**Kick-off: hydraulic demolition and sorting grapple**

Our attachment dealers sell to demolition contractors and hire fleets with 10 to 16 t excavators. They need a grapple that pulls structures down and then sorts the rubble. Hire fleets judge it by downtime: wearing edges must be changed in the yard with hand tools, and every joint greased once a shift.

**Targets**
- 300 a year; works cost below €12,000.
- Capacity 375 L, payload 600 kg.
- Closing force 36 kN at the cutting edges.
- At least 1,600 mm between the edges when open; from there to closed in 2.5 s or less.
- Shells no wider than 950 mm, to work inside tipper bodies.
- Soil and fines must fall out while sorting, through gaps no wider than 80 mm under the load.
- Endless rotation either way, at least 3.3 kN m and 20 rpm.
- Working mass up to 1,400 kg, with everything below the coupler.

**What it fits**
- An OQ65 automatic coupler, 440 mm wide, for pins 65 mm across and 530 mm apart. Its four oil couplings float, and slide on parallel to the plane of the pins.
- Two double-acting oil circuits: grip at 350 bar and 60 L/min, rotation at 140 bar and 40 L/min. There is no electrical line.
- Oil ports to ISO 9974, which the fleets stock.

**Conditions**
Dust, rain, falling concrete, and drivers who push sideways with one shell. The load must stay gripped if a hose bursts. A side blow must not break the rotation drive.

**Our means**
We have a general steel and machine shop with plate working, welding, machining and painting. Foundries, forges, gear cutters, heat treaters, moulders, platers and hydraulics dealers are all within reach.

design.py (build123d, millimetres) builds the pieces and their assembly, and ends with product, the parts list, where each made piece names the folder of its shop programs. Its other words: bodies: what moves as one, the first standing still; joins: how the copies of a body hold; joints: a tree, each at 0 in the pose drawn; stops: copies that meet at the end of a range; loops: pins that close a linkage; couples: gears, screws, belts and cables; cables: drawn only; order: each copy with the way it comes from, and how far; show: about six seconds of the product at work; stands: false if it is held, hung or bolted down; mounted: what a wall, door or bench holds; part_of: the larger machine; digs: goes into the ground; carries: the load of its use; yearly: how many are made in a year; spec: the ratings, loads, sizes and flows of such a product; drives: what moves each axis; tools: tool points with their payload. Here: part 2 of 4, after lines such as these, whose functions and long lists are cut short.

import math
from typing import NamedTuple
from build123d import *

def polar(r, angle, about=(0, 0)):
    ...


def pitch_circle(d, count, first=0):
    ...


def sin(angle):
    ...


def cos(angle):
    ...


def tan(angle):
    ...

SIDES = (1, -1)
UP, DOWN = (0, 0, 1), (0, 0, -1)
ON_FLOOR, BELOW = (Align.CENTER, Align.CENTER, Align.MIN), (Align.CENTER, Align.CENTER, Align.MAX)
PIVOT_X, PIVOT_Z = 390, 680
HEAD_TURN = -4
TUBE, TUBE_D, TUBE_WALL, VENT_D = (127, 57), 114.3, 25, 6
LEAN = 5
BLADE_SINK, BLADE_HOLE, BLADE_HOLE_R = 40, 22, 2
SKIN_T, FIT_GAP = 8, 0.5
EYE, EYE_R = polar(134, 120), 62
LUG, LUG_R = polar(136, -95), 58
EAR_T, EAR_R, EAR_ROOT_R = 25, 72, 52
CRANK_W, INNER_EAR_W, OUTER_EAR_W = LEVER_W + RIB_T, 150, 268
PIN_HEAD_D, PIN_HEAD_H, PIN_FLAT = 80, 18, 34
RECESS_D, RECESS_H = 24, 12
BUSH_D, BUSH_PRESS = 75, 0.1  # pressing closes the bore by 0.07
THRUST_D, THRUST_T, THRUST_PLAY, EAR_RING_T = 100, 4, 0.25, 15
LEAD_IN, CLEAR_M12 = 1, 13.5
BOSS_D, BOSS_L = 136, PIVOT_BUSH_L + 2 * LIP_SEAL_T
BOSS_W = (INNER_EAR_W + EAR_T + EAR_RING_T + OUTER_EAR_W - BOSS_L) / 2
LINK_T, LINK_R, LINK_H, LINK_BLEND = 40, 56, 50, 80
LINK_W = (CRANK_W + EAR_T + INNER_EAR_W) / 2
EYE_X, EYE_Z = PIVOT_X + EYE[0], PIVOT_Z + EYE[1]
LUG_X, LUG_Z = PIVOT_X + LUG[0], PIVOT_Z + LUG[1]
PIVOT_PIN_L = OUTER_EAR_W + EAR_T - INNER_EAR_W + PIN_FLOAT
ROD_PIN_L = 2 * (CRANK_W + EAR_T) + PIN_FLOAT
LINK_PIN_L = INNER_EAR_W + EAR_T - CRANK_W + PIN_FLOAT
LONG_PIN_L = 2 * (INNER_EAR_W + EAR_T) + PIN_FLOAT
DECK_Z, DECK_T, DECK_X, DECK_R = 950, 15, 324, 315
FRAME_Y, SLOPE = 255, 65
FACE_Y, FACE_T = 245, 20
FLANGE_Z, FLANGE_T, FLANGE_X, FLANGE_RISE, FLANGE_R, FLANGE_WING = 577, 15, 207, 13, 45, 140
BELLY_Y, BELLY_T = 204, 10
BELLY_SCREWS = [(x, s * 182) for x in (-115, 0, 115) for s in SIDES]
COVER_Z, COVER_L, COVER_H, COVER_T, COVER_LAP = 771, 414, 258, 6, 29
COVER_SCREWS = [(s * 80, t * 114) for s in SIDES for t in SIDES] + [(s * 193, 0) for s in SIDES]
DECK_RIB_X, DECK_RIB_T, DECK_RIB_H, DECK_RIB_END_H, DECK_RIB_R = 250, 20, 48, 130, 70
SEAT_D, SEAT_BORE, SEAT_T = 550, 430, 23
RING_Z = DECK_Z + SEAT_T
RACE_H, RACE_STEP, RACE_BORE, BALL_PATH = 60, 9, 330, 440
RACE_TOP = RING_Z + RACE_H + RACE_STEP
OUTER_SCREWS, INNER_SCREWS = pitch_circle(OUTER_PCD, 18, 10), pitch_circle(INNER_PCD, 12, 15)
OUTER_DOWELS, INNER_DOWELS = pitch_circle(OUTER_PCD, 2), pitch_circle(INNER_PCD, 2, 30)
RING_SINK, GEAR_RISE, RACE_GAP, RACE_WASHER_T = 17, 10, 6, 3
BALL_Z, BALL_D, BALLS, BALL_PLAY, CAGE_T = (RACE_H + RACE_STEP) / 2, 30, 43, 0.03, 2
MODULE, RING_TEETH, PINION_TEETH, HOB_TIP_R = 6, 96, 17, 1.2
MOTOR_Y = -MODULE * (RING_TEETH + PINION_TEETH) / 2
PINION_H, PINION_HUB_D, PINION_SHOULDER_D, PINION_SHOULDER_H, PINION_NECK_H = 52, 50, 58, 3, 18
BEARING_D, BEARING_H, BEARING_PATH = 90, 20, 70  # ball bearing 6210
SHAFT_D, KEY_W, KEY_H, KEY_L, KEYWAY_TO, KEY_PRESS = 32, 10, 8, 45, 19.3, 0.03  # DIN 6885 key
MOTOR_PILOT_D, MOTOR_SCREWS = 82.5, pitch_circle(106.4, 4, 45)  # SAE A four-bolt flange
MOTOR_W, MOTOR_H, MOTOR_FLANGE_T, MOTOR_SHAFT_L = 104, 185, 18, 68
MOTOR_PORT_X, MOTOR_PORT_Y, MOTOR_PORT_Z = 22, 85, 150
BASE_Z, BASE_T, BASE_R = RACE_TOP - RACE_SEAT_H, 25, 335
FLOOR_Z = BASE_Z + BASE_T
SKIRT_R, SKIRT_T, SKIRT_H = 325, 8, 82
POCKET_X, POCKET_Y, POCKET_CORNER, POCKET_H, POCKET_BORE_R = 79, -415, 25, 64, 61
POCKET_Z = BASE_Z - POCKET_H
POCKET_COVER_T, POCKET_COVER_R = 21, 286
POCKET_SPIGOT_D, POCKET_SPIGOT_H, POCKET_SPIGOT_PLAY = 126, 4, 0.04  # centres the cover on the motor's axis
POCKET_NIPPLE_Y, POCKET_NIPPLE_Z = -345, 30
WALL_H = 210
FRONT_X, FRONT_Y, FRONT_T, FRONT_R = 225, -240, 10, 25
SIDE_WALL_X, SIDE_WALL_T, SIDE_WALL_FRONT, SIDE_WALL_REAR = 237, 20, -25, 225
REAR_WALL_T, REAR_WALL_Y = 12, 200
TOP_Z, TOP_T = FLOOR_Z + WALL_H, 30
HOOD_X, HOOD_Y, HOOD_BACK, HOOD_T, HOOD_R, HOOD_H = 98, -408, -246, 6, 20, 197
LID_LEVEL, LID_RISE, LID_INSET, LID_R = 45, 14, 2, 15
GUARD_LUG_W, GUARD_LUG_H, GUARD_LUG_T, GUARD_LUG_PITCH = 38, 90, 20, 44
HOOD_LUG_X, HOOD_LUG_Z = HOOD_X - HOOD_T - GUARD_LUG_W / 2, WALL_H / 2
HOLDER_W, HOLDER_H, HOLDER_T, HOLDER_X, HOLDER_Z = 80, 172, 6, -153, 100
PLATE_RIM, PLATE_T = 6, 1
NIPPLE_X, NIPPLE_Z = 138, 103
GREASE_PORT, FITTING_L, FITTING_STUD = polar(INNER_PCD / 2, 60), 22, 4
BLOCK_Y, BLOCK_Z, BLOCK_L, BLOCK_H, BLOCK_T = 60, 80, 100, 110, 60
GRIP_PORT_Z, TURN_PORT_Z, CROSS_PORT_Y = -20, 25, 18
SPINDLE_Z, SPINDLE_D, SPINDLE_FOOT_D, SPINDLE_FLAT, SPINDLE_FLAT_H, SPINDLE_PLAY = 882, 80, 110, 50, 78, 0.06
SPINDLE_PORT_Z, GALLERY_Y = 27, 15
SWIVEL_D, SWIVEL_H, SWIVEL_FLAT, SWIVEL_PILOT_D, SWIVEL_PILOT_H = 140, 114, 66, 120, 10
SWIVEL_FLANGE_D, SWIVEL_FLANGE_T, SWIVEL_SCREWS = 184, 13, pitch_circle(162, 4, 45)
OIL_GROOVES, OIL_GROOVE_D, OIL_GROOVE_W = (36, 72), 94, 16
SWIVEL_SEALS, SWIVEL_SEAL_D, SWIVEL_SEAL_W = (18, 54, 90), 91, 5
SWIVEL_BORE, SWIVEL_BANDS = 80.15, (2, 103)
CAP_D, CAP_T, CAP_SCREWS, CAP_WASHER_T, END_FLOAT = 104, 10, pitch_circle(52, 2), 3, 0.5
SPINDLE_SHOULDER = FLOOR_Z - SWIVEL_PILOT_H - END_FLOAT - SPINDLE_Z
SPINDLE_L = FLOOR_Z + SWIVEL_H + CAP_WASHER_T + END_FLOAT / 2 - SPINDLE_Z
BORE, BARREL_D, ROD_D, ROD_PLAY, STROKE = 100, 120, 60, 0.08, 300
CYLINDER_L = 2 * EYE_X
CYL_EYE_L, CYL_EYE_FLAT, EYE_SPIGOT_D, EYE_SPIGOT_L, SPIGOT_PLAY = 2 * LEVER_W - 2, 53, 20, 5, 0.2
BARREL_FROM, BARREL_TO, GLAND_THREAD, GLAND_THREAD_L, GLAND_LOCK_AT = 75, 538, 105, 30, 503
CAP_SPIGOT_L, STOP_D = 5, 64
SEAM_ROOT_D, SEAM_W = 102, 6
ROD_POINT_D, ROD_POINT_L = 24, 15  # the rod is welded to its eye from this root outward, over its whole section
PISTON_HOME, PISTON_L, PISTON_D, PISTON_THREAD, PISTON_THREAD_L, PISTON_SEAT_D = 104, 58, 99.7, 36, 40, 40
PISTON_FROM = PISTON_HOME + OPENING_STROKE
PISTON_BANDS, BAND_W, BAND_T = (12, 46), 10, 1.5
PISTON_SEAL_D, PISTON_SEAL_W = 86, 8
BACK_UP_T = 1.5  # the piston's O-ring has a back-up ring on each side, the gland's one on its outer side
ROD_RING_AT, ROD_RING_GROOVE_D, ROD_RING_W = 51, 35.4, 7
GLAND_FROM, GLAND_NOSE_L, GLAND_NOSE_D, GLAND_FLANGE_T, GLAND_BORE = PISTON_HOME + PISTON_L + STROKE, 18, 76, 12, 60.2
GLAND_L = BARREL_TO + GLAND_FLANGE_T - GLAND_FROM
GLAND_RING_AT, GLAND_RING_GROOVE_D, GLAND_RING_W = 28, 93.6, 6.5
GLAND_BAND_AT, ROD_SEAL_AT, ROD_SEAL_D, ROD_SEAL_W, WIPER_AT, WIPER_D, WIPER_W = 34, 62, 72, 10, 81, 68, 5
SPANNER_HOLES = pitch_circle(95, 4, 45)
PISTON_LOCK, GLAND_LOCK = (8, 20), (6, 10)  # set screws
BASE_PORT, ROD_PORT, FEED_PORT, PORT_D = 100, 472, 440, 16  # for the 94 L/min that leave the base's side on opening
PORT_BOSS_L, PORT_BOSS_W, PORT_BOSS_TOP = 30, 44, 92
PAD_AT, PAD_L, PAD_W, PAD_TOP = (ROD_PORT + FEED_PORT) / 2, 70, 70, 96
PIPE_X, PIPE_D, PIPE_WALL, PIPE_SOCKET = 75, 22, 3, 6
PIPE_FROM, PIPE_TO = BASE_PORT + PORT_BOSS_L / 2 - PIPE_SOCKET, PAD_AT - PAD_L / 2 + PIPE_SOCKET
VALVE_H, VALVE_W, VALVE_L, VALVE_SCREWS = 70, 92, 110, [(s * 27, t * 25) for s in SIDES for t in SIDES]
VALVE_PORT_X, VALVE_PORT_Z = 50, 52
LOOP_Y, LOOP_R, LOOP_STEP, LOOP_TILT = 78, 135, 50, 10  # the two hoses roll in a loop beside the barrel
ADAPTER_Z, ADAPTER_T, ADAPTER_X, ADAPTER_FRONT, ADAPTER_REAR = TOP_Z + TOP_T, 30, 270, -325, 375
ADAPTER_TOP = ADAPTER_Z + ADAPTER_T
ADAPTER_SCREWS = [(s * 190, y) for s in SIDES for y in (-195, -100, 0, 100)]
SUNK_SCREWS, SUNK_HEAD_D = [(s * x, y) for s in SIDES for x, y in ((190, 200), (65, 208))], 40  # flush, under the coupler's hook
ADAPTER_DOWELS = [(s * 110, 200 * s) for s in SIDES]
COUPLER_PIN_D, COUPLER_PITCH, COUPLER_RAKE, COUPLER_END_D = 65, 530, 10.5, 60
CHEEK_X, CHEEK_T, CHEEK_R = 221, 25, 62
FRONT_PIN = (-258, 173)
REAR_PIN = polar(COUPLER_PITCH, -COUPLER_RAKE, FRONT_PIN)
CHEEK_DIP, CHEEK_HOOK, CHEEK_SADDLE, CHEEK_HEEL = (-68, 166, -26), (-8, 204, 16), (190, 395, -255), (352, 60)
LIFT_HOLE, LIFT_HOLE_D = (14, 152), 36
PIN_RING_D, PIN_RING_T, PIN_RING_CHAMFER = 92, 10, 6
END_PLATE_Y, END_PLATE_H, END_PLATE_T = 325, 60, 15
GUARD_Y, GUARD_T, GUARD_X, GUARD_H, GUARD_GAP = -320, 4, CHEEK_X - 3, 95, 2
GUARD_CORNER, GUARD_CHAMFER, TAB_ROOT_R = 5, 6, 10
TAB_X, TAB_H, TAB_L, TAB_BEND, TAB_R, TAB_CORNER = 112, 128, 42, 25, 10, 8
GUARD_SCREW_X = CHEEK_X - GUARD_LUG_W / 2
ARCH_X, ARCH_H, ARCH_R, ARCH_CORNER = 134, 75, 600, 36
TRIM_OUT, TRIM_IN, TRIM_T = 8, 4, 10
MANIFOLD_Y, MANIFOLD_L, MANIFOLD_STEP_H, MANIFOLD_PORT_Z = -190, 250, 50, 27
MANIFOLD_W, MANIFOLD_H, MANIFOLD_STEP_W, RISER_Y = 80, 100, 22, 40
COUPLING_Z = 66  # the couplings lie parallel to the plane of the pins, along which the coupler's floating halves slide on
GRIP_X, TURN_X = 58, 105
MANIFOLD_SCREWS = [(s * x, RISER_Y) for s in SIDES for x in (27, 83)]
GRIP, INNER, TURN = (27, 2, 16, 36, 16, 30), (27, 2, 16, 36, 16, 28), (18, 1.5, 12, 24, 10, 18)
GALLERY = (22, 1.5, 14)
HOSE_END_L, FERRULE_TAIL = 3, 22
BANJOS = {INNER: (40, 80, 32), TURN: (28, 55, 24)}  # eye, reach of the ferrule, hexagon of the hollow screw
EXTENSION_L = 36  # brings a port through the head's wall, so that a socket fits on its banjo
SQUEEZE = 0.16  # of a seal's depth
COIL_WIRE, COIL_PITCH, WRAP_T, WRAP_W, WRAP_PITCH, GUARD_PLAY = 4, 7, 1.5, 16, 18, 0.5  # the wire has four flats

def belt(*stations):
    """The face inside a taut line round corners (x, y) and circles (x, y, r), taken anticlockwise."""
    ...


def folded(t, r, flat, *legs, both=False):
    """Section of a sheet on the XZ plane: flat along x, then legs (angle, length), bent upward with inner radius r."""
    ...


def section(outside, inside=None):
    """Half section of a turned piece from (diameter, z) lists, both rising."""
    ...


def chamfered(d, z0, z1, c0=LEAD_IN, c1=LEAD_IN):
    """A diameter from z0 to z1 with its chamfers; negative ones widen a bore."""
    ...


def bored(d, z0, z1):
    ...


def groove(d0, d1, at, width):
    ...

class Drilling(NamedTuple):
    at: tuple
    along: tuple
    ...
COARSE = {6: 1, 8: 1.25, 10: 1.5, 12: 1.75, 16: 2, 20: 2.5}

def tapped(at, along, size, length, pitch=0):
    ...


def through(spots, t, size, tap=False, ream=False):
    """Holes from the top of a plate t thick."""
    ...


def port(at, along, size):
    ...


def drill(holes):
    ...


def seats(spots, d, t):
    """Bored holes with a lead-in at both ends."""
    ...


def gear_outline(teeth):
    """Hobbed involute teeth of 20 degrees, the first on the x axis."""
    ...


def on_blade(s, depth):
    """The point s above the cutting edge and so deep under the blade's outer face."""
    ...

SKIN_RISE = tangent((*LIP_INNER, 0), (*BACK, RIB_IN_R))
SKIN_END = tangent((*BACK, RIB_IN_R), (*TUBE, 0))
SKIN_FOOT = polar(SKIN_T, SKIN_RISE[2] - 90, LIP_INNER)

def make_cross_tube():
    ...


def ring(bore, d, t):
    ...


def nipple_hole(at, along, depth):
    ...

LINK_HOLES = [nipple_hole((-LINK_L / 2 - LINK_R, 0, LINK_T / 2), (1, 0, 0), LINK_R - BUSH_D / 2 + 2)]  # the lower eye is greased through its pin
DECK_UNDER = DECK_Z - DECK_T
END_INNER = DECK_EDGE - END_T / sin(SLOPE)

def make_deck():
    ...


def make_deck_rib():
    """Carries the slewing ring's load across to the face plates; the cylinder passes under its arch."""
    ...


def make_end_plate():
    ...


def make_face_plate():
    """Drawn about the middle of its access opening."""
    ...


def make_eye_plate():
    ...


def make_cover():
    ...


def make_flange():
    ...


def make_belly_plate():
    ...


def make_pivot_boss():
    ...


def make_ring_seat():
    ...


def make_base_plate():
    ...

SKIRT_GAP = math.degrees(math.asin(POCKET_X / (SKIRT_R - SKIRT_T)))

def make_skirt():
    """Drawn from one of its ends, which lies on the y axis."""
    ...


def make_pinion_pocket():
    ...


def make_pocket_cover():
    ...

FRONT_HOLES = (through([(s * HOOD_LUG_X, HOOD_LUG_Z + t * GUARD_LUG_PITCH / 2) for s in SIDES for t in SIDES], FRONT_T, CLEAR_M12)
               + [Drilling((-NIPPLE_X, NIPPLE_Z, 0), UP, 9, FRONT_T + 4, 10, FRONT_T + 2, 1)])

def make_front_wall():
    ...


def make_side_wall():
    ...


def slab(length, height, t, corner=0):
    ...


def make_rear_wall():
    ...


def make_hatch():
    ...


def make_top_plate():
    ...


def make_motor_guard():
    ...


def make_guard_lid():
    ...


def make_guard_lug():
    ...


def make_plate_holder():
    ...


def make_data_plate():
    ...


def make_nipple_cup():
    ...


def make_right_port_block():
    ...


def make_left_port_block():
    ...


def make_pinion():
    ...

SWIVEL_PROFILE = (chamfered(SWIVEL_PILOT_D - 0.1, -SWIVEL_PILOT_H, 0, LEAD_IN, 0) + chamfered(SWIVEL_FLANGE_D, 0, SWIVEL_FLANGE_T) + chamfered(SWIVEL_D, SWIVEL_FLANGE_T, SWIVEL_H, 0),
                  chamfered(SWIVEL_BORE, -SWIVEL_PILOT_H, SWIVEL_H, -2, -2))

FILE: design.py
SWIVEL_GROOVES = ([(OIL_GROOVE_D, z, OIL_GROOVE_W) for z in OIL_GROOVES] + [(SWIVEL_SEAL_D, z, SWIVEL_SEAL_W) for z in SWIVEL_SEALS]
                  + [(SPINDLE_D + 2 * BAND_T, z, BAND_W) for z in SWIVEL_BANDS])
SWIVEL_PORTS = [((-s * SWIVEL_FLAT, 0, z), (s, 0, 0)) for s, z in zip(SIDES, OIL_GROOVES)]  # each faces away from its port block


def short_port(at, along):
    """A grip port with the least run-out under its thread."""
    return port(at, along, INNER)._replace(depth=INNER[2] + 6)


SWIVEL_HOLES = through(SWIVEL_SCREWS, SWIVEL_FLANGE_T, 11) + [short_port(*p) for p in SWIVEL_PORTS]


def make_swivel_housing():
    with BuildPart() as housing:
        revolve(section(*SWIVEL_PROFILE), Axis.Z)
        for d, z, width in SWIVEL_GROOVES:
            revolve(groove(SPINDLE_D - 1, d, z, width), Axis.Z, mode=Mode.SUBTRACT)
        with Locations(*[(s * (SWIVEL_FLAT + SWIVEL_D / 2), 0, SWIVEL_FLANGE_T) for s in SIDES]):
            Box(SWIVEL_D, SWIVEL_D, SWIVEL_H, align=ON_FLOOR, mode=Mode.SUBTRACT)
        drill(SWIVEL_HOLES)
    return housing.part


SPINDLE_OUTSIDE = chamfered(SPINDLE_FOOT_D, 0, SPINDLE_SHOULDER, 2, LEAD_IN) + chamfered(SPINDLE_D - SPINDLE_PLAY, SPINDLE_SHOULDER, SPINDLE_L, 0, 2)
SPINDLE_HOLES = [tapped((*p, SPINDLE_L), DOWN, 10, 18) for p in CAP_SCREWS]
for side, level in zip(SIDES, OIL_GROOVES):
    height = FLOOR_Z + level - SPINDLE_Z
    entry, inward = (0, side * SPINDLE_FLAT, SPINDLE_PORT_Z), (0, -side, 0)
    SPINDLE_HOLES += [port((0, side * GALLERY_Y, 0), UP, GALLERY)._replace(depth=height + 4), Drilling((0, side * SPINDLE_D / 2, height), inward, INNER[4], SPINDLE_D / 2 - GALLERY_Y),
                      short_port(entry, inward), Drilling(entry, inward, INNER[4], SPINDLE_FLAT - GALLERY_Y)]


def make_swivel_spindle():
    with BuildPart() as spindle:
        revolve(section(SPINDLE_OUTSIDE), Axis.Z)
        with Locations(*[(0, s * (SPINDLE_FLAT + SPINDLE_FOOT_D / 2)) for s in SIDES]):
            Box(SPINDLE_FOOT_D, SPINDLE_FOOT_D, SPINDLE_FLAT_H, align=ON_FLOOR, mode=Mode.SUBTRACT)
        drill(SPINDLE_HOLES)
    return spindle.part


def make_swivel_washer():
    return ring(SPINDLE_D + FIT_GAP, CAP_D, CAP_WASHER_T)


def make_swivel_cap():
    with BuildPart() as cap:
        with BuildSketch():
            Circle(CAP_D / 2)
            with Locations(*CAP_SCREWS):
                Circle(11 / 2, mode=Mode.SUBTRACT)
        extrude(amount=CAP_T)
    return cap.part


# ---------------------------------------------------------------- cylinder: z along it from the base eye, x toward its ports

CYL_EYE_PROFILE = chamfered(2 * EYE_R, -CYL_EYE_L / 2, CYL_EYE_L / 2), bored(BUSH_D, -CYL_EYE_L / 2, CYL_EYE_L / 2)
CYL_EYE_HOLES = [nipple_hole((-EYE_R, 0, 0), (1, 0, 0), EYE_R - BUSH_D / 2 + 2)]


def make_cylinder_eye():
    with BuildPart() as eye:
        revolve(section(*CYL_EYE_PROFILE), Axis.Z)
        split(bisect_by=Plane.YZ.offset(CYL_EYE_FLAT), keep=Keep.BOTTOM)
        with Locations(Plane.YZ.offset(CYL_EYE_FLAT)):
            Hole(EYE_SPIGOT_D / 2, EYE_SPIGOT_L + 1)
        drill(CYL_EYE_HOLES)
    return eye.part


BASE_FROM = CYL_EYE_FLAT - EYE_SPIGOT_L
BASE_OUTSIDE = (chamfered(EYE_SPIGOT_D - SPIGOT_PLAY, BASE_FROM, CYL_EYE_FLAT, LEAD_IN, 0) + chamfered(BARREL_D, CYL_EYE_FLAT, BARREL_FROM - SEAM_W, 12, 0) + [(SEAM_ROOT_D, BARREL_FROM)]
                + chamfered(BORE - SPIGOT_PLAY, BARREL_FROM, BARREL_FROM + CAP_SPIGOT_L, 0) + chamfered(STOP_D, BARREL_FROM + CAP_SPIGOT_L, PISTON_HOME, 0))


def make_cylinder_base():
    with BuildPart() as base:
        revolve(section(BASE_OUTSIDE), Axis.Z)
    return base.part


THREAD_FROM = BARREL_TO - GLAND_THREAD_L
BARREL_RELIEF = (GLAND_THREAD + 1, THREAD_FROM - 2.5, 5)
BARREL_PROFILE = ([(SEAM_ROOT_D, BARREL_FROM)] + chamfered(BARREL_D, BARREL_FROM + SEAM_W, BARREL_TO, 0),
                  [(BORE, BARREL_FROM), (BORE, THREAD_FROM - 11), (GLAND_THREAD - 2, THREAD_FROM - 5), (GLAND_THREAD - 2, THREAD_FROM - 2), (GLAND_THREAD, THREAD_FROM - 2), (GLAND_THREAD, BARREL_TO)])
BARREL_HOLES = [Drilling((BARREL_D / 2, 0, z), (-1, 0, 0), PORT_D, (BARREL_D - BORE) / 2 + 3) for z in (BASE_PORT, ROD_PORT)]
BARREL_HOLES += [Drilling((0, BARREL_D / 2, GLAND_LOCK_AT), (0, -1, 0), 5, 13, GLAND_LOCK[0], 11, COARSE[GLAND_LOCK[0]])]  # outside the O-ring


def make_barrel():
    with BuildPart() as barrel:
        revolve(section(*BARREL_PROFILE), Axis.Z)
        revolve(groove(BORE, *BARREL_RELIEF), Axis.Z, mode=Mode.SUBTRACT)
        drill(BARREL_HOLES)
    return barrel.part


def saddle(width, top, length, holes):
    with BuildPart() as part:
        with BuildSketch():
            Rectangle(top, width, align=(Align.MIN, Align.CENTER))
            Circle(BARREL_D / 2, mode=Mode.SUBTRACT)
        extrude(amount=length / 2, both=True)
        drill(holes)
    return part.part


PIPE_BORE = PIPE_D - 2 * PIPE_WALL
PORT_BOSS_HOLES = [Drilling((BARREL_D / 2 - 1, 0, 0), (1, 0, 0), PORT_D, PIPE_X - BARREL_D / 2 + 4),
                   Drilling((PIPE_X, 0, PORT_BOSS_L / 2), DOWN, PIPE_D + 0.2, PIPE_SOCKET + 0.5), Drilling((PIPE_X, 0, PORT_BOSS_L / 2), DOWN, PIPE_BORE, PORT_BOSS_L / 2 + 2)]
PAD_HOLES = ([Drilling((PAD_TOP, 0, ROD_PORT - PAD_AT), (-1, 0, 0), PORT_D, PAD_TOP - BARREL_D / 2 + 1), Drilling((PAD_TOP, 0, FEED_PORT - PAD_AT), (-1, 0, 0), PORT_D, PAD_TOP - PIPE_X + 2),
              Drilling((PIPE_X, 0, -PAD_L / 2), UP, PIPE_D + 0.2, PIPE_SOCKET + 0.5), Drilling((PIPE_X, 0, -PAD_L / 2), UP, PIPE_BORE, FEED_PORT - PAD_AT + PAD_L / 2 + 2)]
             + [tapped((PAD_TOP, *p), (-1, 0, 0), 8, 22) for p in VALVE_SCREWS])


def make_port_boss():
    return saddle(PORT_BOSS_W, PORT_BOSS_TOP, PORT_BOSS_L, PORT_BOSS_HOLES)


def make_valve_pad():
    return saddle(PAD_W, PAD_TOP, PAD_L, PAD_HOLES)


def make_pipe():
    return ring(PIPE_BORE, PIPE_D, PIPE_TO - PIPE_FROM)


ROD_FROM, ROD_SHOULDER, ROD_TO = PISTON_FROM + 2, PISTON_FROM + PISTON_L, CYLINDER_L - CYL_EYE_FLAT
ROD_SEAT, ROD_END = PISTON_FROM + PISTON_THREAD_L + 4, ROD_TO + EYE_SPIGOT_L
ROD_OUTSIDE = (chamfered(PISTON_THREAD, ROD_FROM, ROD_SEAT, 1.5, 0) + chamfered(PISTON_SEAT_D - 0.05, ROD_SEAT, ROD_SHOULDER, 0.5, 0)
               + chamfered(ROD_D - ROD_PLAY, ROD_SHOULDER, ROD_TO - ROD_POINT_L, 1.5, 0) + [(ROD_POINT_D, ROD_TO)] + chamfered(EYE_SPIGOT_D - SPIGOT_PLAY, ROD_TO, ROD_END, 0))
ROD_GROOVES = [(PISTON_THREAD - 3, ROD_SEAT - 2.5, 5), (ROD_RING_GROOVE_D, PISTON_FROM + ROD_RING_AT, ROD_RING_W)]


def make_rod():
    with BuildPart() as rod:
        revolve(section(ROD_OUTSIDE), Axis.Z)
        for d, z, width in ROD_GROOVES:
            revolve(groove(d, ROD_D, z, width), Axis.Z, mode=Mode.SUBTRACT)
    return rod.part


PISTON_PROFILE = (chamfered(PISTON_D, 0, PISTON_L), [(PISTON_THREAD, 0), (PISTON_THREAD, PISTON_THREAD_L)] + chamfered(PISTON_SEAT_D, PISTON_THREAD_L, PISTON_L, 0, -LEAD_IN))
PISTON_GROOVES = [(BORE - 2 * BAND_T, z, BAND_W) for z in PISTON_BANDS] + [(PISTON_SEAL_D, PISTON_L / 2, PISTON_SEAL_W)]
PISTON_HOLES = [Drilling((*p, 0), UP, 6, 6) for p in pitch_circle(76, 2)]  # for a pin spanner
PISTON_HOLES += [tapped((0, BORE / 2 - BAND_T, PISTON_BANDS[0]), (0, -1, 0), PISTON_LOCK[0], 31)]  # under the rear band, behind both seals


def make_piston():
    with BuildPart() as piston:
        revolve(section(*PISTON_PROFILE), Axis.Z)
        for d, z, width in PISTON_GROOVES:
            revolve(groove(d, BORE, z, width), Axis.Z, mode=Mode.SUBTRACT)
        drill(PISTON_HOLES)
    return piston.part


GLAND_SEAT_D, GLAND_NECK, GLAND_SHOULDER = BORE - 0.08, THREAD_FROM - GLAND_FROM, GLAND_L - GLAND_FLANGE_T
GLAND_PROFILE = (chamfered(GLAND_NOSE_D, 0, GLAND_NOSE_L, LEAD_IN, 0) + chamfered(GLAND_SEAT_D, GLAND_NOSE_L, GLAND_NECK, 1.5, 0)
                 + chamfered(GLAND_THREAD, GLAND_NECK, GLAND_SHOULDER, 1.5, 0) + chamfered(BARREL_D, GLAND_SHOULDER, GLAND_L, 0), bored(GLAND_BORE, 0, GLAND_L))
GLAND_GROOVES = [(GLAND_RING_GROOVE_D, GLAND_RING_AT, GLAND_RING_W), (GLAND_THREAD - 3, GLAND_SHOULDER - 2.5, 5)]
GLAND_INNER_GROOVES = [(ROD_D + 2 * BAND_T, GLAND_BAND_AT, 2 * BAND_W), (ROD_SEAL_D, ROD_SEAL_AT, ROD_SEAL_W), (WIPER_D, WIPER_AT, WIPER_W)]
GLAND_HOLES = [Drilling((*p, GLAND_L), DOWN, 8, 8) for p in SPANNER_HOLES]


def make_gland():
    with BuildPart() as gland:
        revolve(section(*GLAND_PROFILE), Axis.Z)
        for d, z, width in GLAND_GROOVES:
            revolve(groove(d, BARREL_D, z, width), Axis.Z, mode=Mode.SUBTRACT)
        for d, z, width in GLAND_INNER_GROOVES:
            revolve(groove(ROD_D, d, z, width), Axis.Z, mode=Mode.SUBTRACT)
        drill(GLAND_HOLES)
    return gland.part


# ---------------------------------------------------------------- adapter

MANIFOLD_SPOTS = [(x, MANIFOLD_Y + y) for x, y in MANIFOLD_SCREWS]
ADAPTER_HOLES = (through(ADAPTER_SCREWS, ADAPTER_T, 22) + [h._replace(sink=SUNK_HEAD_D) for h in through(SUNK_SCREWS, ADAPTER_T, 22)]
                 + through(ADAPTER_DOWELS, ADAPTER_T, 16, ream=True) + through(MANIFOLD_SPOTS, ADAPTER_T, 12, tap=True))


def make_adapter_base():
    with BuildPart() as base:
        with Locations((0, ADAPTER_FRONT)):
            Box(2 * ADAPTER_X, ADAPTER_REAR - ADAPTER_FRONT, ADAPTER_T, align=(Align.CENTER, Align.MIN, Align.MIN))
        drill(ADAPTER_HOLES)
    return base.part


def make_cheek():
    with BuildPart() as cheek:
        with BuildSketch():
            add(belt((FRONT_PIN[0] - CHEEK_R, 0), (CHEEK_HEEL[0], 0), CHEEK_HEEL, (*REAR_PIN, CHEEK_R), CHEEK_SADDLE, CHEEK_HOOK, CHEEK_DIP, (*FRONT_PIN, CHEEK_R)))
            with Locations(LIFT_HOLE):
                Circle(LIFT_HOLE_D / 2, mode=Mode.SUBTRACT)
        extrude(amount=CHEEK_T)
        seats([FRONT_PIN, REAR_PIN], COUPLER_END_D, CHEEK_T)
    return cheek.part


COUPLER_PIN_END = CHEEK_X + CHEEK_T + PIN_RING_T + 2
COUPLER_PIN_OUTSIDE = (chamfered(COUPLER_END_D - 0.1, -COUPLER_PIN_END, -CHEEK_X, 2, 0) + chamfered(COUPLER_PIN_D, -CHEEK_X, CHEEK_X, 0, 0)
                       + chamfered(COUPLER_END_D - 0.1, CHEEK_X, COUPLER_PIN_END, 0, 2))


def make_coupler_pin():
    with BuildPart() as part:
        revolve(section(COUPLER_PIN_OUTSIDE), Axis.Z)
    return part.part


PIN_RING_PROFILE = chamfered(PIN_RING_D, 0, PIN_RING_T, 0, PIN_RING_CHAMFER), bored(COUPLER_END_D + FIT_GAP, 0, PIN_RING_T)


def make_pin_ring():
    with BuildPart() as part:
        revolve(section(*PIN_RING_PROFILE), Axis.Z)
    return part.part


def make_adapter_end():
    return slab(2 * CHEEK_X, END_PLATE_H, END_PLATE_T)


def arch_outline(grow=0):
    with BuildSketch() as arch:
        with Locations((0, ARCH_H - ARCH_R)):
            Circle(ARCH_R + grow)
        Rectangle(2 * (ARCH_X + grow), 2 * ARCH_H, align=(Align.CENTER, Align.MIN), mode=Mode.INTERSECT)
        fillet([v for v in arch.vertices() if v.Y > 1], ARCH_CORNER + grow)
    return arch.face()


GUARD_SCREWS = [(s * GUARD_SCREW_X, GUARD_LUG_H / 2 + GUARD_GAP + t * GUARD_LUG_PITCH / 2) for s in SIDES for t in SIDES]


def guard_outline(*top):
    """The flat part of the coupling guard, closed by the stations of its tab; x is upward."""
    side = [(GUARD_H + TAB_ROOT_R, TAB_X + TAB_ROOT_R, -TAB_ROOT_R), (GUARD_H - GUARD_CORNER, GUARD_X - GUARD_CORNER, GUARD_CORNER), (GUARD_CHAMFER, GUARD_X), (0, GUARD_X - GUARD_CHAMFER)]
    half = [*top, *side]
    return belt(*half, *[(p[0], -p[1], *p[2:]) for p in half[::-1]])


def make_coupling_guard():
    with BuildPart() as guard:
        extrude(folded(GUARD_T, TAB_R, TAB_H, (TAB_BEND, TAB_L)), TAB_X, both=True)
        fillet(guard.edges().filter_by(lambda e: abs(e.length - GUARD_T) < 0.01).group_by(Axis.X)[-1], TAB_CORNER)
        extrude(guard_outline((TAB_H, TAB_X)), GUARD_T, UP)
        with BuildSketch():
            add(Rot(0, 0, -90) * arch_outline())
            with Locations(*[(z, x) for x, z in GUARD_SCREWS]):
                Circle(CLEAR_M12 / 2)
        extrude(amount=GUARD_T, mode=Mode.SUBTRACT)
    return guard.part


MANIFOLD_PORTS = [(s * x, size) for s in SIDES for x, size in ((GRIP_X, GRIP), (TURN_X, TURN))]
COUPLING_Y, COUPLING_WAY = MANIFOLD_W - (MANIFOLD_H - COUPLING_Z) * tan(COUPLER_RAKE), (0, -cos(COUPLER_RAKE), sin(COUPLER_RAKE))
MANIFOLD_HOLES, COUPLING_HOLES = through(MANIFOLD_SCREWS, MANIFOLD_H, CLEAR_M12) + [port((0, 0, MANIFOLD_PORT_Z), (0, 1, 0), TURN)], []
for x, size in MANIFOLD_PORTS:  # a plugged riser joins each hose's port to its coupling's
    front, top, back = (x, 0, MANIFOLD_PORT_Z), (x, RISER_Y, MANIFOLD_H), (x, COUPLING_Y, COUPLING_Z)
    MANIFOLD_HOLES += [port(front, (0, 1, 0), size), Drilling(front, (0, 1, 0), size[4], RISER_Y), port(top, DOWN, TURN)._replace(depth=MANIFOLD_H - MANIFOLD_PORT_Z + 9)]
    COUPLING_HOLES += [port(back, COUPLING_WAY, size), Drilling(back, COUPLING_WAY, size[4], round(COUPLING_Y - RISER_Y))]


def make_coupling_block():
    with BuildPart() as block:
        with BuildSketch(Plane.YZ):
            Polygon((0, 0), (MANIFOLD_W - MANIFOLD_H * tan(COUPLER_RAKE), 0), (MANIFOLD_W, MANIFOLD_H), (MANIFOLD_STEP_W, MANIFOLD_H),
                    (MANIFOLD_STEP_W, MANIFOLD_STEP_H), (0, MANIFOLD_STEP_H), align=None)
        extrude(amount=MANIFOLD_L / 2, both=True)
        drill(MANIFOLD_HOLES + COUPLING_HOLES)
    return block.part


# ---------------------------------------------------------------- bought parts

HEXAGONS = {12: (18, 7.5), 16: (24, 10)}
SOCKETS = {8: (13, 6), 10: (16, 8), 12: (18, 10), 16: (24, 14), 20: (30, 17)}


def hexagon(across, z0, z1, mode=Mode.ADD):
    extrude(Face(Wire.make_polygon([(*polar(across / 2 / cos(30), 60 * k), z0) for k in range(6)])), z1 - z0, UP, mode=mode)


def make_hex_bolt(d, length):
    across, height = HEXAGONS[d]
    with BuildPart() as bolt:
        revolve(section(chamfered(d, -length, 0, 0.6, 0)), Axis.Z)
        hexagon(across, 0, height)
    return bolt.part


def make_cap_screw(d, length):
    head, key = SOCKETS[d]
    with BuildPart() as screw:
        revolve(section(chamfered(d, -length, 0, 0.6, 0) + chamfered(head, 0, d, 0, d / 10)), Axis.Z)
        hexagon(key, 0.45 * d, d, Mode.SUBTRACT)
    return screw.part


def make_sunk_screw(d, length, head, key):
    with BuildPart() as screw:
        revolve(section(chamfered(d, -length, (d - head) / 2, d / 10, 0) + [(head, 0)]), Axis.Z)
        hexagon(key, -0.4 * d, 0, Mode.SUBTRACT)
    return screw.part


def make_set_screw(d, length):
    with BuildPart() as screw:
        revolve(section(chamfered(d, -length, 0, 0.6, 0)), Axis.Z)
        hexagon(d / 2, -0.39 * length, 0, Mode.SUBTRACT)
    return screw.part


def make_plough_bolt(d, length):
    with BuildPart() as bolt:
        revolve(section(chamfered(d, -length, (d - BLADE_SINK) / 2, d / 10, 0) + [(BLADE_SINK, 0)]), Axis.Z)
        with BuildSketch():
            RectangleRounded(d + 1, d + 1, BLADE_HOLE_R)
        extrude(amount=-0.9 * d)
    return bolt.part


def make_blade_nut():
    with BuildPart() as nut:
        hexagon(30, 0, 16)
        revolve(section(chamfered(30 / cos(30) + 0.1, 0, 16, 2.3, 2.3)), Axis.Z, mode=Mode.INTERSECT)
        revolve(section([(29, 16), (25, 20)]), Axis.Z)  # the crimped collar that locks it
        Hole(10)
    return nut.part


def make_dowel(d, length):
    with BuildPart() as dowel:
        revolve(section(chamfered(d, 0, length, d / 10, d / 10)), Axis.Z)
    return dowel.part


def make_nipple():
    with BuildPart() as nipple:
        revolve(section([(10, -5.5), (10, 1), (4.5, 1), (4.5, 6.5), (6.5, 8), (6.5, 9), (4, 10.5)], [(2, -5.5), (2, 10.5)]), Axis.Z)
        hexagon(11, 0, 4)
    return nipple.part


def make_tube_fitting():
    with BuildPart() as fitting:
        revolve(section([(10, -FITTING_STUD), (10, FITTING_L)], [(4, -FITTING_STUD), (4, FITTING_L)]), Axis.Z)
        hexagon(12, 0, 5)
        hexagon(12, FITTING_L - 10, FITTING_L)
        Hole(2)
    return fitting.part


def make_plug(size):
    with BuildPart() as plug:
        revolve(section(chamfered(size[0], -size[2], 0, 1, 0) + chamfered(size[0] + 5, 0, 4, 0)), Axis.Z)
        hexagon(round(0.45 * size[0]), -4, 4, Mode.SUBTRACT)
    return plug.part


def hose_end_length(size):
    return round(HOSE_END_L * size[3])


def make_hose_end(size):
    """Stud coupling with its sealing ring, union nut and crimped ferrule, as one solid"""
    thread, _, stub, across, bore, hose = size
    top = hose_end_length(size)
    with BuildPart() as end:
        revolve(section(chamfered(thread, -stub, 0, 1, 0) + [(thread + 1, 0), (thread + 1, 1.1 * across)] + chamfered(hose + 6, 1.1 * across, top - FERRULE_TAIL) + chamfered(hose + 2 * GUARD_PLAY, top - FERRULE_TAIL, top, 0)), Axis.Z)
        hexagon(across, 0, across / 3)
        hexagon(across, 0.45 * across, across)
        Hole(bore / 2)
    return end.part


def make_elbow(size):
    """Hollow screw, sealing rings and banjo with its ferrule, as one solid"""
    (thread, _, stub, _, bore, hose), (eye, reach, across) = size, BANJOS[size]
    with BuildPart() as elbow:
        revolve(section(chamfered(thread, -stub, 0, 1, 0) + chamfered(eye, 0, eye, 2, 2)), Axis.Z)
        hexagon(across, eye, 1.3 * eye)
        outlet = Plane.YZ.shift_origin((0, 0, eye / 2))
        revolve(outlet * section([(bore + 8, 0), (bore + 8, 0.65 * eye)] + chamfered(hose + 6, 0.65 * eye, reach)), Axis((0, 0, eye / 2), (1, 0, 0)))
        drill([Drilling((0, 0, -stub), UP, bore, stub + 0.6 * eye), Drilling((reach, 0, eye / 2), (-1, 0, 0), bore - 1, reach)])
    return elbow.part


def extension_port(size):
    return port((0, 0, EXTENSION_L), DOWN, size)


def make_extension(size):
    thread, _, stub, across, bore, _ = size
    with BuildPart() as extension:
        revolve(section(chamfered(thread, -stub, 0, 1, 0)), Axis.Z)
        hexagon(across, 0, EXTENSION_L)
        Hole(bore / 2)
        drill([extension_port(size)])
    return extension.part


def make_male_coupling(size):
    thread, _, stub, across, bore, _ = size
    with BuildPart() as coupling:
        revolve(section(chamfered(thread, -stub, 0, 1, 0) + chamfered(across - 2, 0, 34, 0, 2) + chamfered(thread - 2, 34, 62, 0, 2)), Axis.Z)
        hexagon(across, 0, 16)
        drill([Drilling((0, 0, -stub), UP, bore, stub + 40)])
    return coupling.part


def make_band(bore, d, groove_width):
    with BuildPart() as band:
        revolve(groove(bore, d, 0, groove_width - 0.3), Axis.Z)
    return band.part


def make_back_up(bore, d):
    return ring(bore, d - 0.04, BACK_UP_T)


def make_seal(seat, face, groove_width):
    """It sits on the diameter seat, and its lip is drawn as it is before the diameter face presses it."""
    half, depth = 0.45 * groove_width, face - seat
    side = [(seat, half), (seat + 0.6 * depth, half), (face + SQUEEZE * depth, half / 3)]
    with BuildPart() as seal:
        revolve(section(side, [(d, -z) for d, z in side]), Axis.Z)
    return seal.part


def make_o_ring(bore, cord):
    with BuildPart() as seal:
        Torus((bore + cord) / 2, cord / 2)
    return seal.part


def make_outer_race():
    with BuildPart() as race:
        Cylinder(SEAT_D / 2, GEAR_RISE, align=ON_FLOOR)
        extrude(Pos(0, 0, GEAR_RISE) * gear_outline(RING_TEETH), RACE_H - GEAR_RISE, UP)
        Hole((BALL_PATH + RACE_GAP) / 2)
        with Locations((0, 0, BALL_Z)):
            Torus(BALL_PATH / 2, BALL_D / 2 + BALL_PLAY, mode=Mode.SUBTRACT)
        with Locations(*[(*p, RACE_H) for p in OUTER_SCREWS]):
            CounterBoreHole(17.5 / 2, 26 / 2, RING_SINK)
        drill([Drilling((*p, 0), UP, 12, 18) for p in OUTER_DOWELS])
    return race.part


RACE_GREASE_HOLE = nipple_hole((*GREASE_PORT, RACE_STEP + RACE_H), DOWN, 25)


def make_inner_race():
    top = RACE_STEP + RACE_H
    with BuildPart() as race:
        revolve(section(chamfered(BALL_PATH - RACE_GAP, RACE_STEP, top), bored(RACE_BORE, RACE_STEP, top)), Axis.Z)
        with Locations((0, 0, BALL_Z)):
            Torus(BALL_PATH / 2, BALL_D / 2 + BALL_PLAY, mode=Mode.SUBTRACT)
        drill([tapped((*p, top), DOWN, 16, 36) for p in INNER_SCREWS] + [Drilling((*p, top), DOWN, 12, 18) for p in INNER_DOWELS] + [RACE_GREASE_HOLE])
    return race.part


def make_ball_cage():
    with BuildPart() as cage:
        revolve(groove(BALL_PATH - CAGE_T, BALL_PATH + CAGE_T, 0, BALL_D + 3 * CAGE_T), Axis.Z)
        with PolarLocations(BALL_PATH / 2, BALLS, 180 / BALLS):
            Sphere(BALL_D / 2, rotation=(0, 90, 0))
    return cage.part


MOTOR_PORTS = [((s * MOTOR_PORT_X, MOTOR_PORT_Y, MOTOR_PORT_Z), (0, -1, 0)) for s in SIDES]
MOTOR_NECK_H, MOTOR_NECK_D, MOTOR_PILOT_H, KEY_AT = 10, 40, 8, -62


def make_motor_case():
    with BuildPart() as motor:
        with BuildSketch():
            RectangleRounded(MOTOR_W, MOTOR_W, 14)
        extrude(amount=MOTOR_FLANGE_T)
        Cylinder(MOTOR_W / 2 - 1, MOTOR_H - 8, align=ON_FLOOR)
        Cylinder(MOTOR_PILOT_D / 2 - 0.03, MOTOR_PILOT_H, align=BELOW)
        with Locations(*[(*p, MOTOR_H - 8) for p in pitch_circle(66, 7, 90)]):
            Cylinder(7, 8, align=ON_FLOOR)
        with Locations((0, 0, MOTOR_PORT_Z)):  # port block with the two relief valves
            Box(4 * MOTOR_PORT_X - 8, MOTOR_PORT_Y, 50, align=(Align.CENTER, Align.MIN, Align.CENTER))
        with Locations(*[(*p, MOTOR_FLANGE_T) for p in MOTOR_SCREWS]):
            Cylinder(11, MOTOR_H, align=ON_FLOOR, mode=Mode.SUBTRACT)
            Hole(CLEAR_M12 / 2)
        revolve(section([(MOTOR_NECK_D + 0.06, -MOTOR_PILOT_H), (MOTOR_NECK_D + 0.06, 60)]), Axis.Z, mode=Mode.SUBTRACT)
        revolve(groove(MOTOR_NECK_D, MOTOR_NECK_D + 20.1, 30, 20.1), Axis.Z, mode=Mode.SUBTRACT)
        drill([port(at, along, TURN) for at, along in MOTOR_PORTS])
    return motor.part


def make_motor_shaft():
    with BuildPart() as shaft:
        revolve(section(chamfered(SHAFT_D - 0.02, -MOTOR_SHAFT_L, -MOTOR_NECK_H, LEAD_IN, 0) + [(MOTOR_NECK_D, -MOTOR_NECK_H), (MOTOR_NECK_D, 59)]), Axis.Z)
        revolve(groove(MOTOR_NECK_D - 2, MOTOR_NECK_D + 20, 30, 20), Axis.Z)
        with Locations((SHAFT_D / 2 - 5, 0, KEY_AT)):
            Box(KEY_H, KEY_W - KEY_PRESS, KEY_L, align=(Align.MIN, Align.CENTER, Align.MIN), mode=Mode.SUBTRACT)
    return shaft.part


def make_key():
    with BuildPart() as key:
        Box(KEY_H, KEY_W, KEY_L, align=(Align.MIN, Align.CENTER, Align.MIN))
    return key.part


VALVE_PORTS = [((VALVE_PORT_X, s * VALVE_W / 2, VALVE_PORT_Z), (0, -s, 0)) for s in SIDES]


def make_holding_valve():
    with BuildPart() as valve:
        with Locations((0, 0, -PAD_L / 2)):
            Box(VALVE_H, VALVE_W, VALVE_L, align=(Align.MIN, Align.CENTER, Align.MIN))
        with Locations(*[(VALVE_H / 2, s * VALVE_W / 4, -PAD_L / 2) for s in SIDES]):  # cartridges
            Cylinder(14, 30, align=BELOW)
        drill([Drilling((VALVE_H, *p), (-1, 0, 0), 9, VALVE_H) for p in VALVE_SCREWS] + [port(at, along, INNER) for at, along in VALVE_PORTS]
              + [Drilling((0, 0, z - PAD_AT), (1, 0, 0), PORT_D, 8) for z in (ROD_PORT, FEED_PORT)])
    return valve.part

def make_edge_trim():
    with BuildPart() as trim:
        extrude(arch_outline(TRIM_OUT), TRIM_T / 2, UP, both=True)
        extrude(arch_outline(-TRIM_IN), TRIM_T / 2, UP, both=True, mode=Mode.SUBTRACT)
        extrude(arch_outline(TRIM_OUT + 1).cut(arch_outline()), GUARD_T / 2 - 0.15, UP, both=True, mode=Mode.SUBTRACT)
    return trim.part


def hose_path(start, out, between, back, end):
    """It leaves one ferrule along out and the other along back, and is drawn toward the two points between."""
    return Edge.make_bezier(Vector(start), Vector(start) + out, *map(Vector, between), Vector(end) + back, Vector(end))


def outer_hose(side, x, z, size, out, between, back):
    """From the coupling block forward, down and round to the port block."""
    start = (side * x, MANIFOLD_Y - hose_end_length(size), ADAPTER_TOP + MANIFOLD_PORT_Z)
    end = (side * (SIDE_WALL_X + BLOCK_T / 2), BLOCK_Y - BLOCK_L / 2 - hose_end_length(size), FLOOR_Z + BLOCK_Z + z)
    return hose_path(start, (0, -out, 0), between, (0, -back, 0), end)


OUTER_HOSES = {
    "right grip": outer_hose(1, GRIP_X, GRIP_PORT_Z, GRIP, 140, [(95, -535, 1315), (275, -570, 1085)], 205),
    "left grip": outer_hose(-1, GRIP_X, GRIP_PORT_Z, GRIP, 115, [(-90, -535, 1440), (-330, -640, 1040)], 105),
    "right turn": outer_hose(1, TURN_X, TURN_PORT_Z, TURN, 215, [(120, -475, 1225), (455, -450, 1145)], 120),
    "left turn": outer_hose(-1, TURN_X, TURN_PORT_Z, TURN, 85, [(-120, -595, 1360), (-465, -390, 1200)], 250),
}


def make_hose_guard(path, hose, thick, wide, pitch):
    """A wire or band wound round a hose, half a turn at a time."""
    corners = [(wide / 2, 0), (wide / 2 - thick / 4, thick), (thick / 4 - wide / 2, thick), (-wide / 2, 0)]
    up, stations = Vector(UP), []
    lap = FERRULE_TAIL - wide / 2 - 1
    for k in range(2 * int(2 * (path.length + 2 * lap) / pitch) + 1):
        run = k * pitch / 4 - lap
        at = min(max(run / path.length, 0), 1)
        along = path.tangent_at(at)
        up = (up - along * up.dot(along)).normalized()
        out = up * cos(90 * k) + along.cross(up) * sin(90 * k)
        stations.append([path.position_at(at) + along * (run - at * path.length + a) + out * (hose / 2 + GUARD_PLAY + b) for a, b in corners])
    faces = [Face(Wire.make_polygon(end)) for end in (stations[0], stations[-1])]
    for k in range(0, len(stations) - 1, 2):
        arcs = [Edge.make_three_point_arc(*points) for points in zip(*stations[k:k + 3])]
        faces += [Face.make_surface_from_curves(a, b) for a, b in zip(arcs, arcs[1:] + arcs[:1])]
    return Solid(Shell(faces))


# ---------------------------------------------------------------- places


def place(at, z, x=None):
    return Location(Plane(at, x_dir=x, z_dir=z))


HEAD = Rot(0, 0, HEAD_TURN)
RIGHT = Pos(PIVOT_X, 0, PIVOT_Z) * Rot(90, 0, 0)
LEFT = Rot(0, 0, 180) * RIGHT
SHELLS = (RIGHT, LEFT)
HALVES = (Rot(0, 0, 0), Rot(0, 0, 180))
CYLINDER = Pos(-EYE_X, 0, EYE_Z) * Rot(0, 90, 0)
BASE_EYE, ROD_EYE = place((-EYE_X, 0, EYE_Z), (0, 1, 0), (1, 0, 0)), place((EYE_X, 0, EYE_Z), (0, 1, 0), (-1, 0, 0))
BLADE = place((*on_blade(0, 0), 0), (*polar(-1, -LEAN), 0), UP)
SKIN = place((*SKIN_FOOT, 0), (*polar(1, SKIN_RISE[2] + 90), 0), (*polar(1, SKIN_RISE[2]), 0))
STRIP = place((*polar(-TUBE_D / 2 - FIT_GAP, SKIN_END[2], TUBE), 0), (*polar(1, SKIN_END[2] + 90), 0), DOWN)
LINKS = [place(((LUG_X - EYE_X) / 2, -s * LINK_W, (LUG_Z + EYE_Z) / 2), (0, -1, 0), (LUG_X + EYE_X, 0, LUG_Z - EYE_Z)) for s in SIDES]
FACE = place((0, -FACE_Y, COVER_Z), (0, -1, 0), (1, 0, 0))
MOTOR = HEAD * Pos(0, MOTOR_Y, FLOOR_Z)
PINION_TURN = 90 + 180 / PINION_TEETH + HEAD_TURN * RING_TEETH / PINION_TEETH
PINION = HEAD * Pos(0, MOTOR_Y, POCKET_Z + POCKET_SPIGOT_H - BEARING_H) * Rot(0, 0, PINION_TURN)
SWIVEL = HEAD * Pos(0, 0, FLOOR_Z)
FRONT = HEAD * place((0, FRONT_Y, FLOOR_Z), (0, 1, 0), (-1, 0, 0))
PORT_BLOCKS = [HEAD * place((s * SIDE_WALL_X, BLOCK_Y, FLOOR_Z + BLOCK_Z), (s, 0, 0), (0, s, 0)) for s in SIDES]
MANIFOLD = HEAD * Pos(0, MANIFOLD_Y, ADAPTER_TOP)
GUARD = HEAD * place((0, GUARD_Y, ADAPTER_TOP + GUARD_GAP), (0, 1, 0), UP)
VALVE = CYLINDER * Pos(PAD_TOP, 0, PAD_AT)
FLIP = Rot(180, 0, 0)


def pair(w, t):
    """Two plates t thick, their inner faces w to each side."""
    return [Pos(0, 0, w), Pos(0, 0, -w - t)]


def out_of(at, along):
    """The place of a fitting in the hole that starts at `at` and runs `along`."""
    return place(at, [-v for v in along])


def pin_place(shell, spot, w, flat):
    """Where a pin's head bears, its flat toward that angle."""
    return shell * place((*spot, w), (0, 0, math.copysign(1, w)), (*polar(1, flat), 0))


PIVOT_PINS = [pin_place(shell, (0, 0), s * (OUTER_EAR_W + EAR_T), 105) for shell in SHELLS for s in SIDES]
LINK_PINS = [pin_place(RIGHT, LUG, s * (INNER_EAR_W + EAR_T), 90) for s in SIDES]
ROD_PIN = pin_place(RIGHT, EYE, CRANK_W + EAR_T, 0)
LONG_PIN = pin_place(LEFT, EYE, -INNER_EAR_W - EAR_T, 0)
PIN_TAILS = [p * Pos(0, 0, -length) * FLIP for p, length in [*((p, PIVOT_PIN_L) for p in PIVOT_PINS), *((p, LINK_PIN_L) for p in LINK_PINS), (ROD_PIN, ROD_PIN_L), (LONG_PIN, LONG_PIN_L)]]
BOSSES = [shell * turn * Pos(0, 0, BOSS_W) for shell in SHELLS for turn in (Pos(), FLIP)]
THRUST_FACES = [boss * p * Pos(0, 0, THRUST_PLAY) for boss in BOSSES for p in (FLIP, Pos(0, 0, BOSS_L))]
CUPS = [HEAD * place((NIPPLE_X, FRONT_Y, FLOOR_Z + NIPPLE_Z), (0, -1, 0)), HEAD * place((POCKET_X, POCKET_NIPPLE_Y, POCKET_Z + POCKET_NIPPLE_Z), (1, 0, 0))]
NIPPLES = ([p * Pos(0, 0, PIN_HEAD_H - RECESS_H) for p in PIVOT_PINS] + CUPS + [eye * out_of(*CYL_EYE_HOLES[0][:2]) for eye in (BASE_EYE, ROD_EYE)]
           + [link * Pos(0, 0, -LINK_T / 2) * out_of(*h[:2]) for link in LINKS for h in LINK_HOLES] + [p * Pos(0, 0, PIN_HEAD_H - RECESS_H) for p in LINK_PINS])
TUBE_FITTINGS = [FRONT * Pos(-NIPPLE_X, NIPPLE_Z, FRONT_T), HEAD * Pos(*GREASE_PORT, RACE_TOP)]
HATCH = HEAD * place((0, REAR_WALL_Y + REAR_WALL_T, FLOOR_Z + WALL_H / 2), (0, 1, 0), (1, 0, 0))
MANIFOLD_FRONT = lambda x: MANIFOLD * out_of((x, 0, MANIFOLD_PORT_Z), (0, 1, 0))
MANIFOLD_BACK = lambda x: MANIFOLD * out_of((x, COUPLING_Y, COUPLING_Z), COUPLING_WAY)
BLOCK_EDGE = lambda z: [block * out_of((-s * BLOCK_L / 2, z, BLOCK_T / 2), (s, 0, 0)) for s, block in zip(SIDES, PORT_BLOCKS)]
BLOCK_BACK = lambda z: [HEAD * place((s * SIDE_WALL_X, BLOCK_Y + CROSS_PORT_Y, FLOOR_Z + BLOCK_Z + z), (-s, 0, 0), (0, -1, 0)) for s in SIDES]
GRIP_ENDS = [MANIFOLD_FRONT(s * GRIP_X) for s in SIDES] + BLOCK_EDGE(GRIP_PORT_Z)
TURN_ENDS = [MANIFOLD_FRONT(s * TURN_X) for s in SIDES] + BLOCK_EDGE(TURN_PORT_Z)
GRIP_EXTENSIONS = BLOCK_BACK(GRIP_PORT_Z)
TURN_EXTENSIONS = BLOCK_BACK(TURN_PORT_Z) + [MOTOR * place(at, (0, 1, 0), (s, 0, 0)) for s, (at, _) in zip(SIDES, MOTOR_PORTS)]
TURN_ELBOWS = [p * Pos(0, 0, EXTENSION_L) for p in TURN_EXTENSIONS]
ELBOWS = ([SWIVEL * place(at, (-s, 0, 0), (0, -1, 0)) for s, (at, _) in zip(SIDES, SWIVEL_PORTS)]
          + [place((0, s * SPINDLE_FLAT, SPINDLE_Z + SPINDLE_PORT_Z), (0, s, 0), (-1, 0, 0)) for s in SIDES]
          + [p * Pos(0, 0, EXTENSION_L) for p in GRIP_EXTENSIONS]
          + [VALVE * place(at, (0, s, 0), (sin(LOOP_TILT), 0, -cos(LOOP_TILT))) for s, (at, _) in zip(SIDES, VALVE_PORTS)])
PLUGS = ([block * Pos(s * CROSS_PORT_Y, z, BLOCK_T) for s, block in zip(SIDES, PORT_BLOCKS) for z in (GRIP_PORT_Z, TURN_PORT_Z)] + [MANIFOLD_FRONT(0)]
         + [MANIFOLD * Pos(x, RISER_Y, MANIFOLD_H) for x, _ in MANIFOLD_PORTS])
GUARD_SEATS = [GUARD * Pos(z, x, 0) * FLIP for x, z in GUARD_SCREWS]
M12_BOLTS = ([half * FACE * Pos(*p, COVER_T) for half in HALVES for p in COVER_SCREWS] + [Pos(*p, FLANGE_Z - BELLY_T) * FLIP for p in BELLY_SCREWS]
             + [FRONT * Pos(h.at) for h in FRONT_HOLES[:4]] + [p * Pos(0, 0, 2.5) for p in GUARD_SEATS])


def copies(part, places):
    return [p * part for p in places]


if __name__ == "__main__":
    in_shells = lambda places: [shell * p for shell in SHELLS for p in places]
    assembly = Compound(children=[
        HEAD * Pos(0, 0, BASE_Z) * make_base_plate(),  # Base plate-1
        HEAD * Rot(0, 0, SKIRT_GAP) * place((0, -SKIRT_R, BASE_Z), (0, 1, 0), (1, 0, 0)) * make_skirt(),  # Skirt-1
        HEAD * Pos(0, 0, POCKET_Z) * make_pinion_pocket(),  # Pinion pocket-1
        HEAD * Pos(0, 0, POCKET_Z - POCKET_COVER_T) * make_pocket_cover(),  # Pocket cover-1
        FRONT * make_front_wall(),  # Front wall-1
        *copies(make_side_wall(), [HEAD * place((0, 0, FLOOR_Z), (1, 0, 0), (0, 1, 0)) * p for p in pair(SIDE_WALL_X - SIDE_WALL_T, SIDE_WALL_T)]),  # Side wall
        HATCH * Pos(0, 0, -REAR_WALL_T) * make_rear_wall(),  # Rear wall-1
        HATCH * make_hatch(),  # Hatch-1
        HEAD * Pos(0, 0, TOP_Z) * make_top_plate(),  # Top plate-1
        HEAD * place((0, HOOD_Y, FLOOR_Z), (0, 1, 0), (-1, 0, 0)) * make_motor_guard(),  # Motor guard-1
        HEAD * place((0, HOOD_Y + LID_INSET, FLOOR_Z + HOOD_H), UP, (0, 1, 0)) * make_guard_lid(),  # Guard lid-1
        *copies(make_guard_lug(), [FRONT * Pos(s * HOOD_LUG_X, HOOD_LUG_Z, -GUARD_LUG_T) for s in SIDES] + [GUARD * Pos(GUARD_SCREWS[0][1] - GUARD_LUG_PITCH / 2, s * GUARD_SCREW_X, GUARD_T) * Rot(0, 0, 90) for s in SIDES]),  # Guard lug
        FRONT * Pos(-HOLDER_X, HOLDER_Z, -HOLDER_T) * make_plate_holder(),  # Plate holder-1
        FRONT * Pos(-HOLDER_X, HOLDER_Z, -HOLDER_T - PLATE_T) * make_data_plate(),  # Data plate-1
        *copies(make_nipple_cup(), CUPS),  # Nipple cup
        PORT_BLOCKS[0] * make_right_port_block(),  # Right port block-1
        PORT_BLOCKS[1] * make_left_port_block(),  # Left port block-1
        MOTOR * make_motor_case(),  # Motor case-1
        MOTOR * Rot(0, 0, PINION_TURN) * make_motor_shaft(),  # Motor shaft-1
        MOTOR * Rot(0, 0, PINION_TURN) * Pos(SHAFT_D / 2 - 5, 0, KEY_AT) * make_key(),  # Key-1
        PINION * make_pinion(),  # Pinion-1
        PINION * ring(PINION_HUB_D, BEARING_PATH, BEARING_H),  # Bearing inner ring-1
        PINION * ring(BEARING_PATH + 0.1, BEARING_D, BEARING_H),  # Bearing outer ring-1
        HEAD * Pos(0, 0, RING_Z) * make_inner_race(),  # Inner race-1
        HEAD * Pos(0, 0, RING_Z + BALL_Z) * make_ball_cage(),  # Ball cage-1
        Pos(0, 0, RING_Z) * make_outer_race(),  # Outer race-1
        SWIVEL * make_swivel_housing(),  # Swivel housing-1
        Pos(0, 0, SPINDLE_Z) * make_swivel_spindle(),  # Swivel spindle-1
        Pos(0, 0, SPINDLE_Z + SPINDLE_L) * make_swivel_cap(),  # Swivel cap-1
        SWIVEL * Pos(0, 0, SWIVEL_H) * make_swivel_washer(),  # Swivel washer-1
        *copies(make_seal(SWIVEL_SEAL_D, SPINDLE_D, SWIVEL_SEAL_W), [SWIVEL * Pos(0, 0, z) for z in SWIVEL_SEALS]),  # Swivel seal
        *copies(make_band(SPINDLE_D, SPINDLE_D + 2 * BAND_T, BAND_W), [SWIVEL * Pos(0, 0, z) for z in SWIVEL_BANDS]),  # Swivel band
        HEAD * Pos(0, 0, ADAPTER_Z) * make_adapter_base(),  # Adapter base-1
        *copies(make_cheek(), [HEAD * place((0, 0, ADAPTER_TOP), (1, 0, 0), (0, 1, 0)) * p for p in pair(CHEEK_X, CHEEK_T)]),  # Cheek
        *copies(make_coupler_pin(), [HEAD * place((0, y, ADAPTER_TOP + z), (1, 0, 0)) for y, z in (FRONT_PIN, REAR_PIN)]),  # Coupler pin
        *copies(make_pin_ring(), [HEAD * place((s * (CHEEK_X + CHEEK_T), y, ADAPTER_TOP + z), (s, 0, 0)) for s in SIDES for y, z in (FRONT_PIN, REAR_PIN)]),  # Pin ring
        HEAD * place((0, END_PLATE_Y, ADAPTER_TOP + END_PLATE_H / 2), (0, 1, 0), (1, 0, 0)) * make_adapter_end(),  # Adapter end-1
        GUARD * make_coupling_guard(),  # Coupling guard-1
        GUARD * Pos(0, 0, GUARD_T / 2) * Rot(0, 0, -90) * make_edge_trim(),  # Edge trim-1
        MANIFOLD * make_coupling_block(),  # Coupling block-1
        *copies(make_male_coupling(GRIP), [MANIFOLD_BACK(s * GRIP_X) for s in SIDES]),  # Grip coupling
        *copies(make_male_coupling(TURN), [MANIFOLD_BACK(s * TURN_X) for s in SIDES]),  # Turn coupling
        Pos(0, 0, DECK_UNDER) * make_deck(),  # Deck-1
        Pos(0, 0, DECK_Z) * make_ring_seat(),  # Ring seat-1
        *copies(make_face_plate(), [half * FACE * Pos(0, 0, -FACE_T) for half in HALVES]),  # Face plate
        *copies(make_eye_plate(), in_shells(pair(FACE_Y - 2 * FACE_T, FACE_T))),  # Eye plate
        *copies(make_deck_rib(), [half * place((DECK_RIB_X, 0, DECK_UNDER), (1, 0, 0), (0, 1, 0)) for half in HALVES]),  # Deck rib
        *copies(make_end_plate(), [half * place((END_INNER, 0, DECK_UNDER), (sin(SLOPE), 0, cos(SLOPE)), (0, 1, 0)) for half in HALVES]),  # End plate
        *copies(make_flange(), [half * Pos(0, 0, FLANGE_Z) for half in HALVES[::-1]]),  # Flange
        *copies(make_pivot_boss(), BOSSES),  # Pivot boss
        *copies(make_cover(), [half * FACE for half in HALVES]),  # Cover
        Pos(0, 0, FLANGE_Z - BELLY_T) * make_belly_plate(),  # Belly plate-1
        *copies(make_cross_tube(), in_shells([Pos(*TUBE)])),  # Cross tube
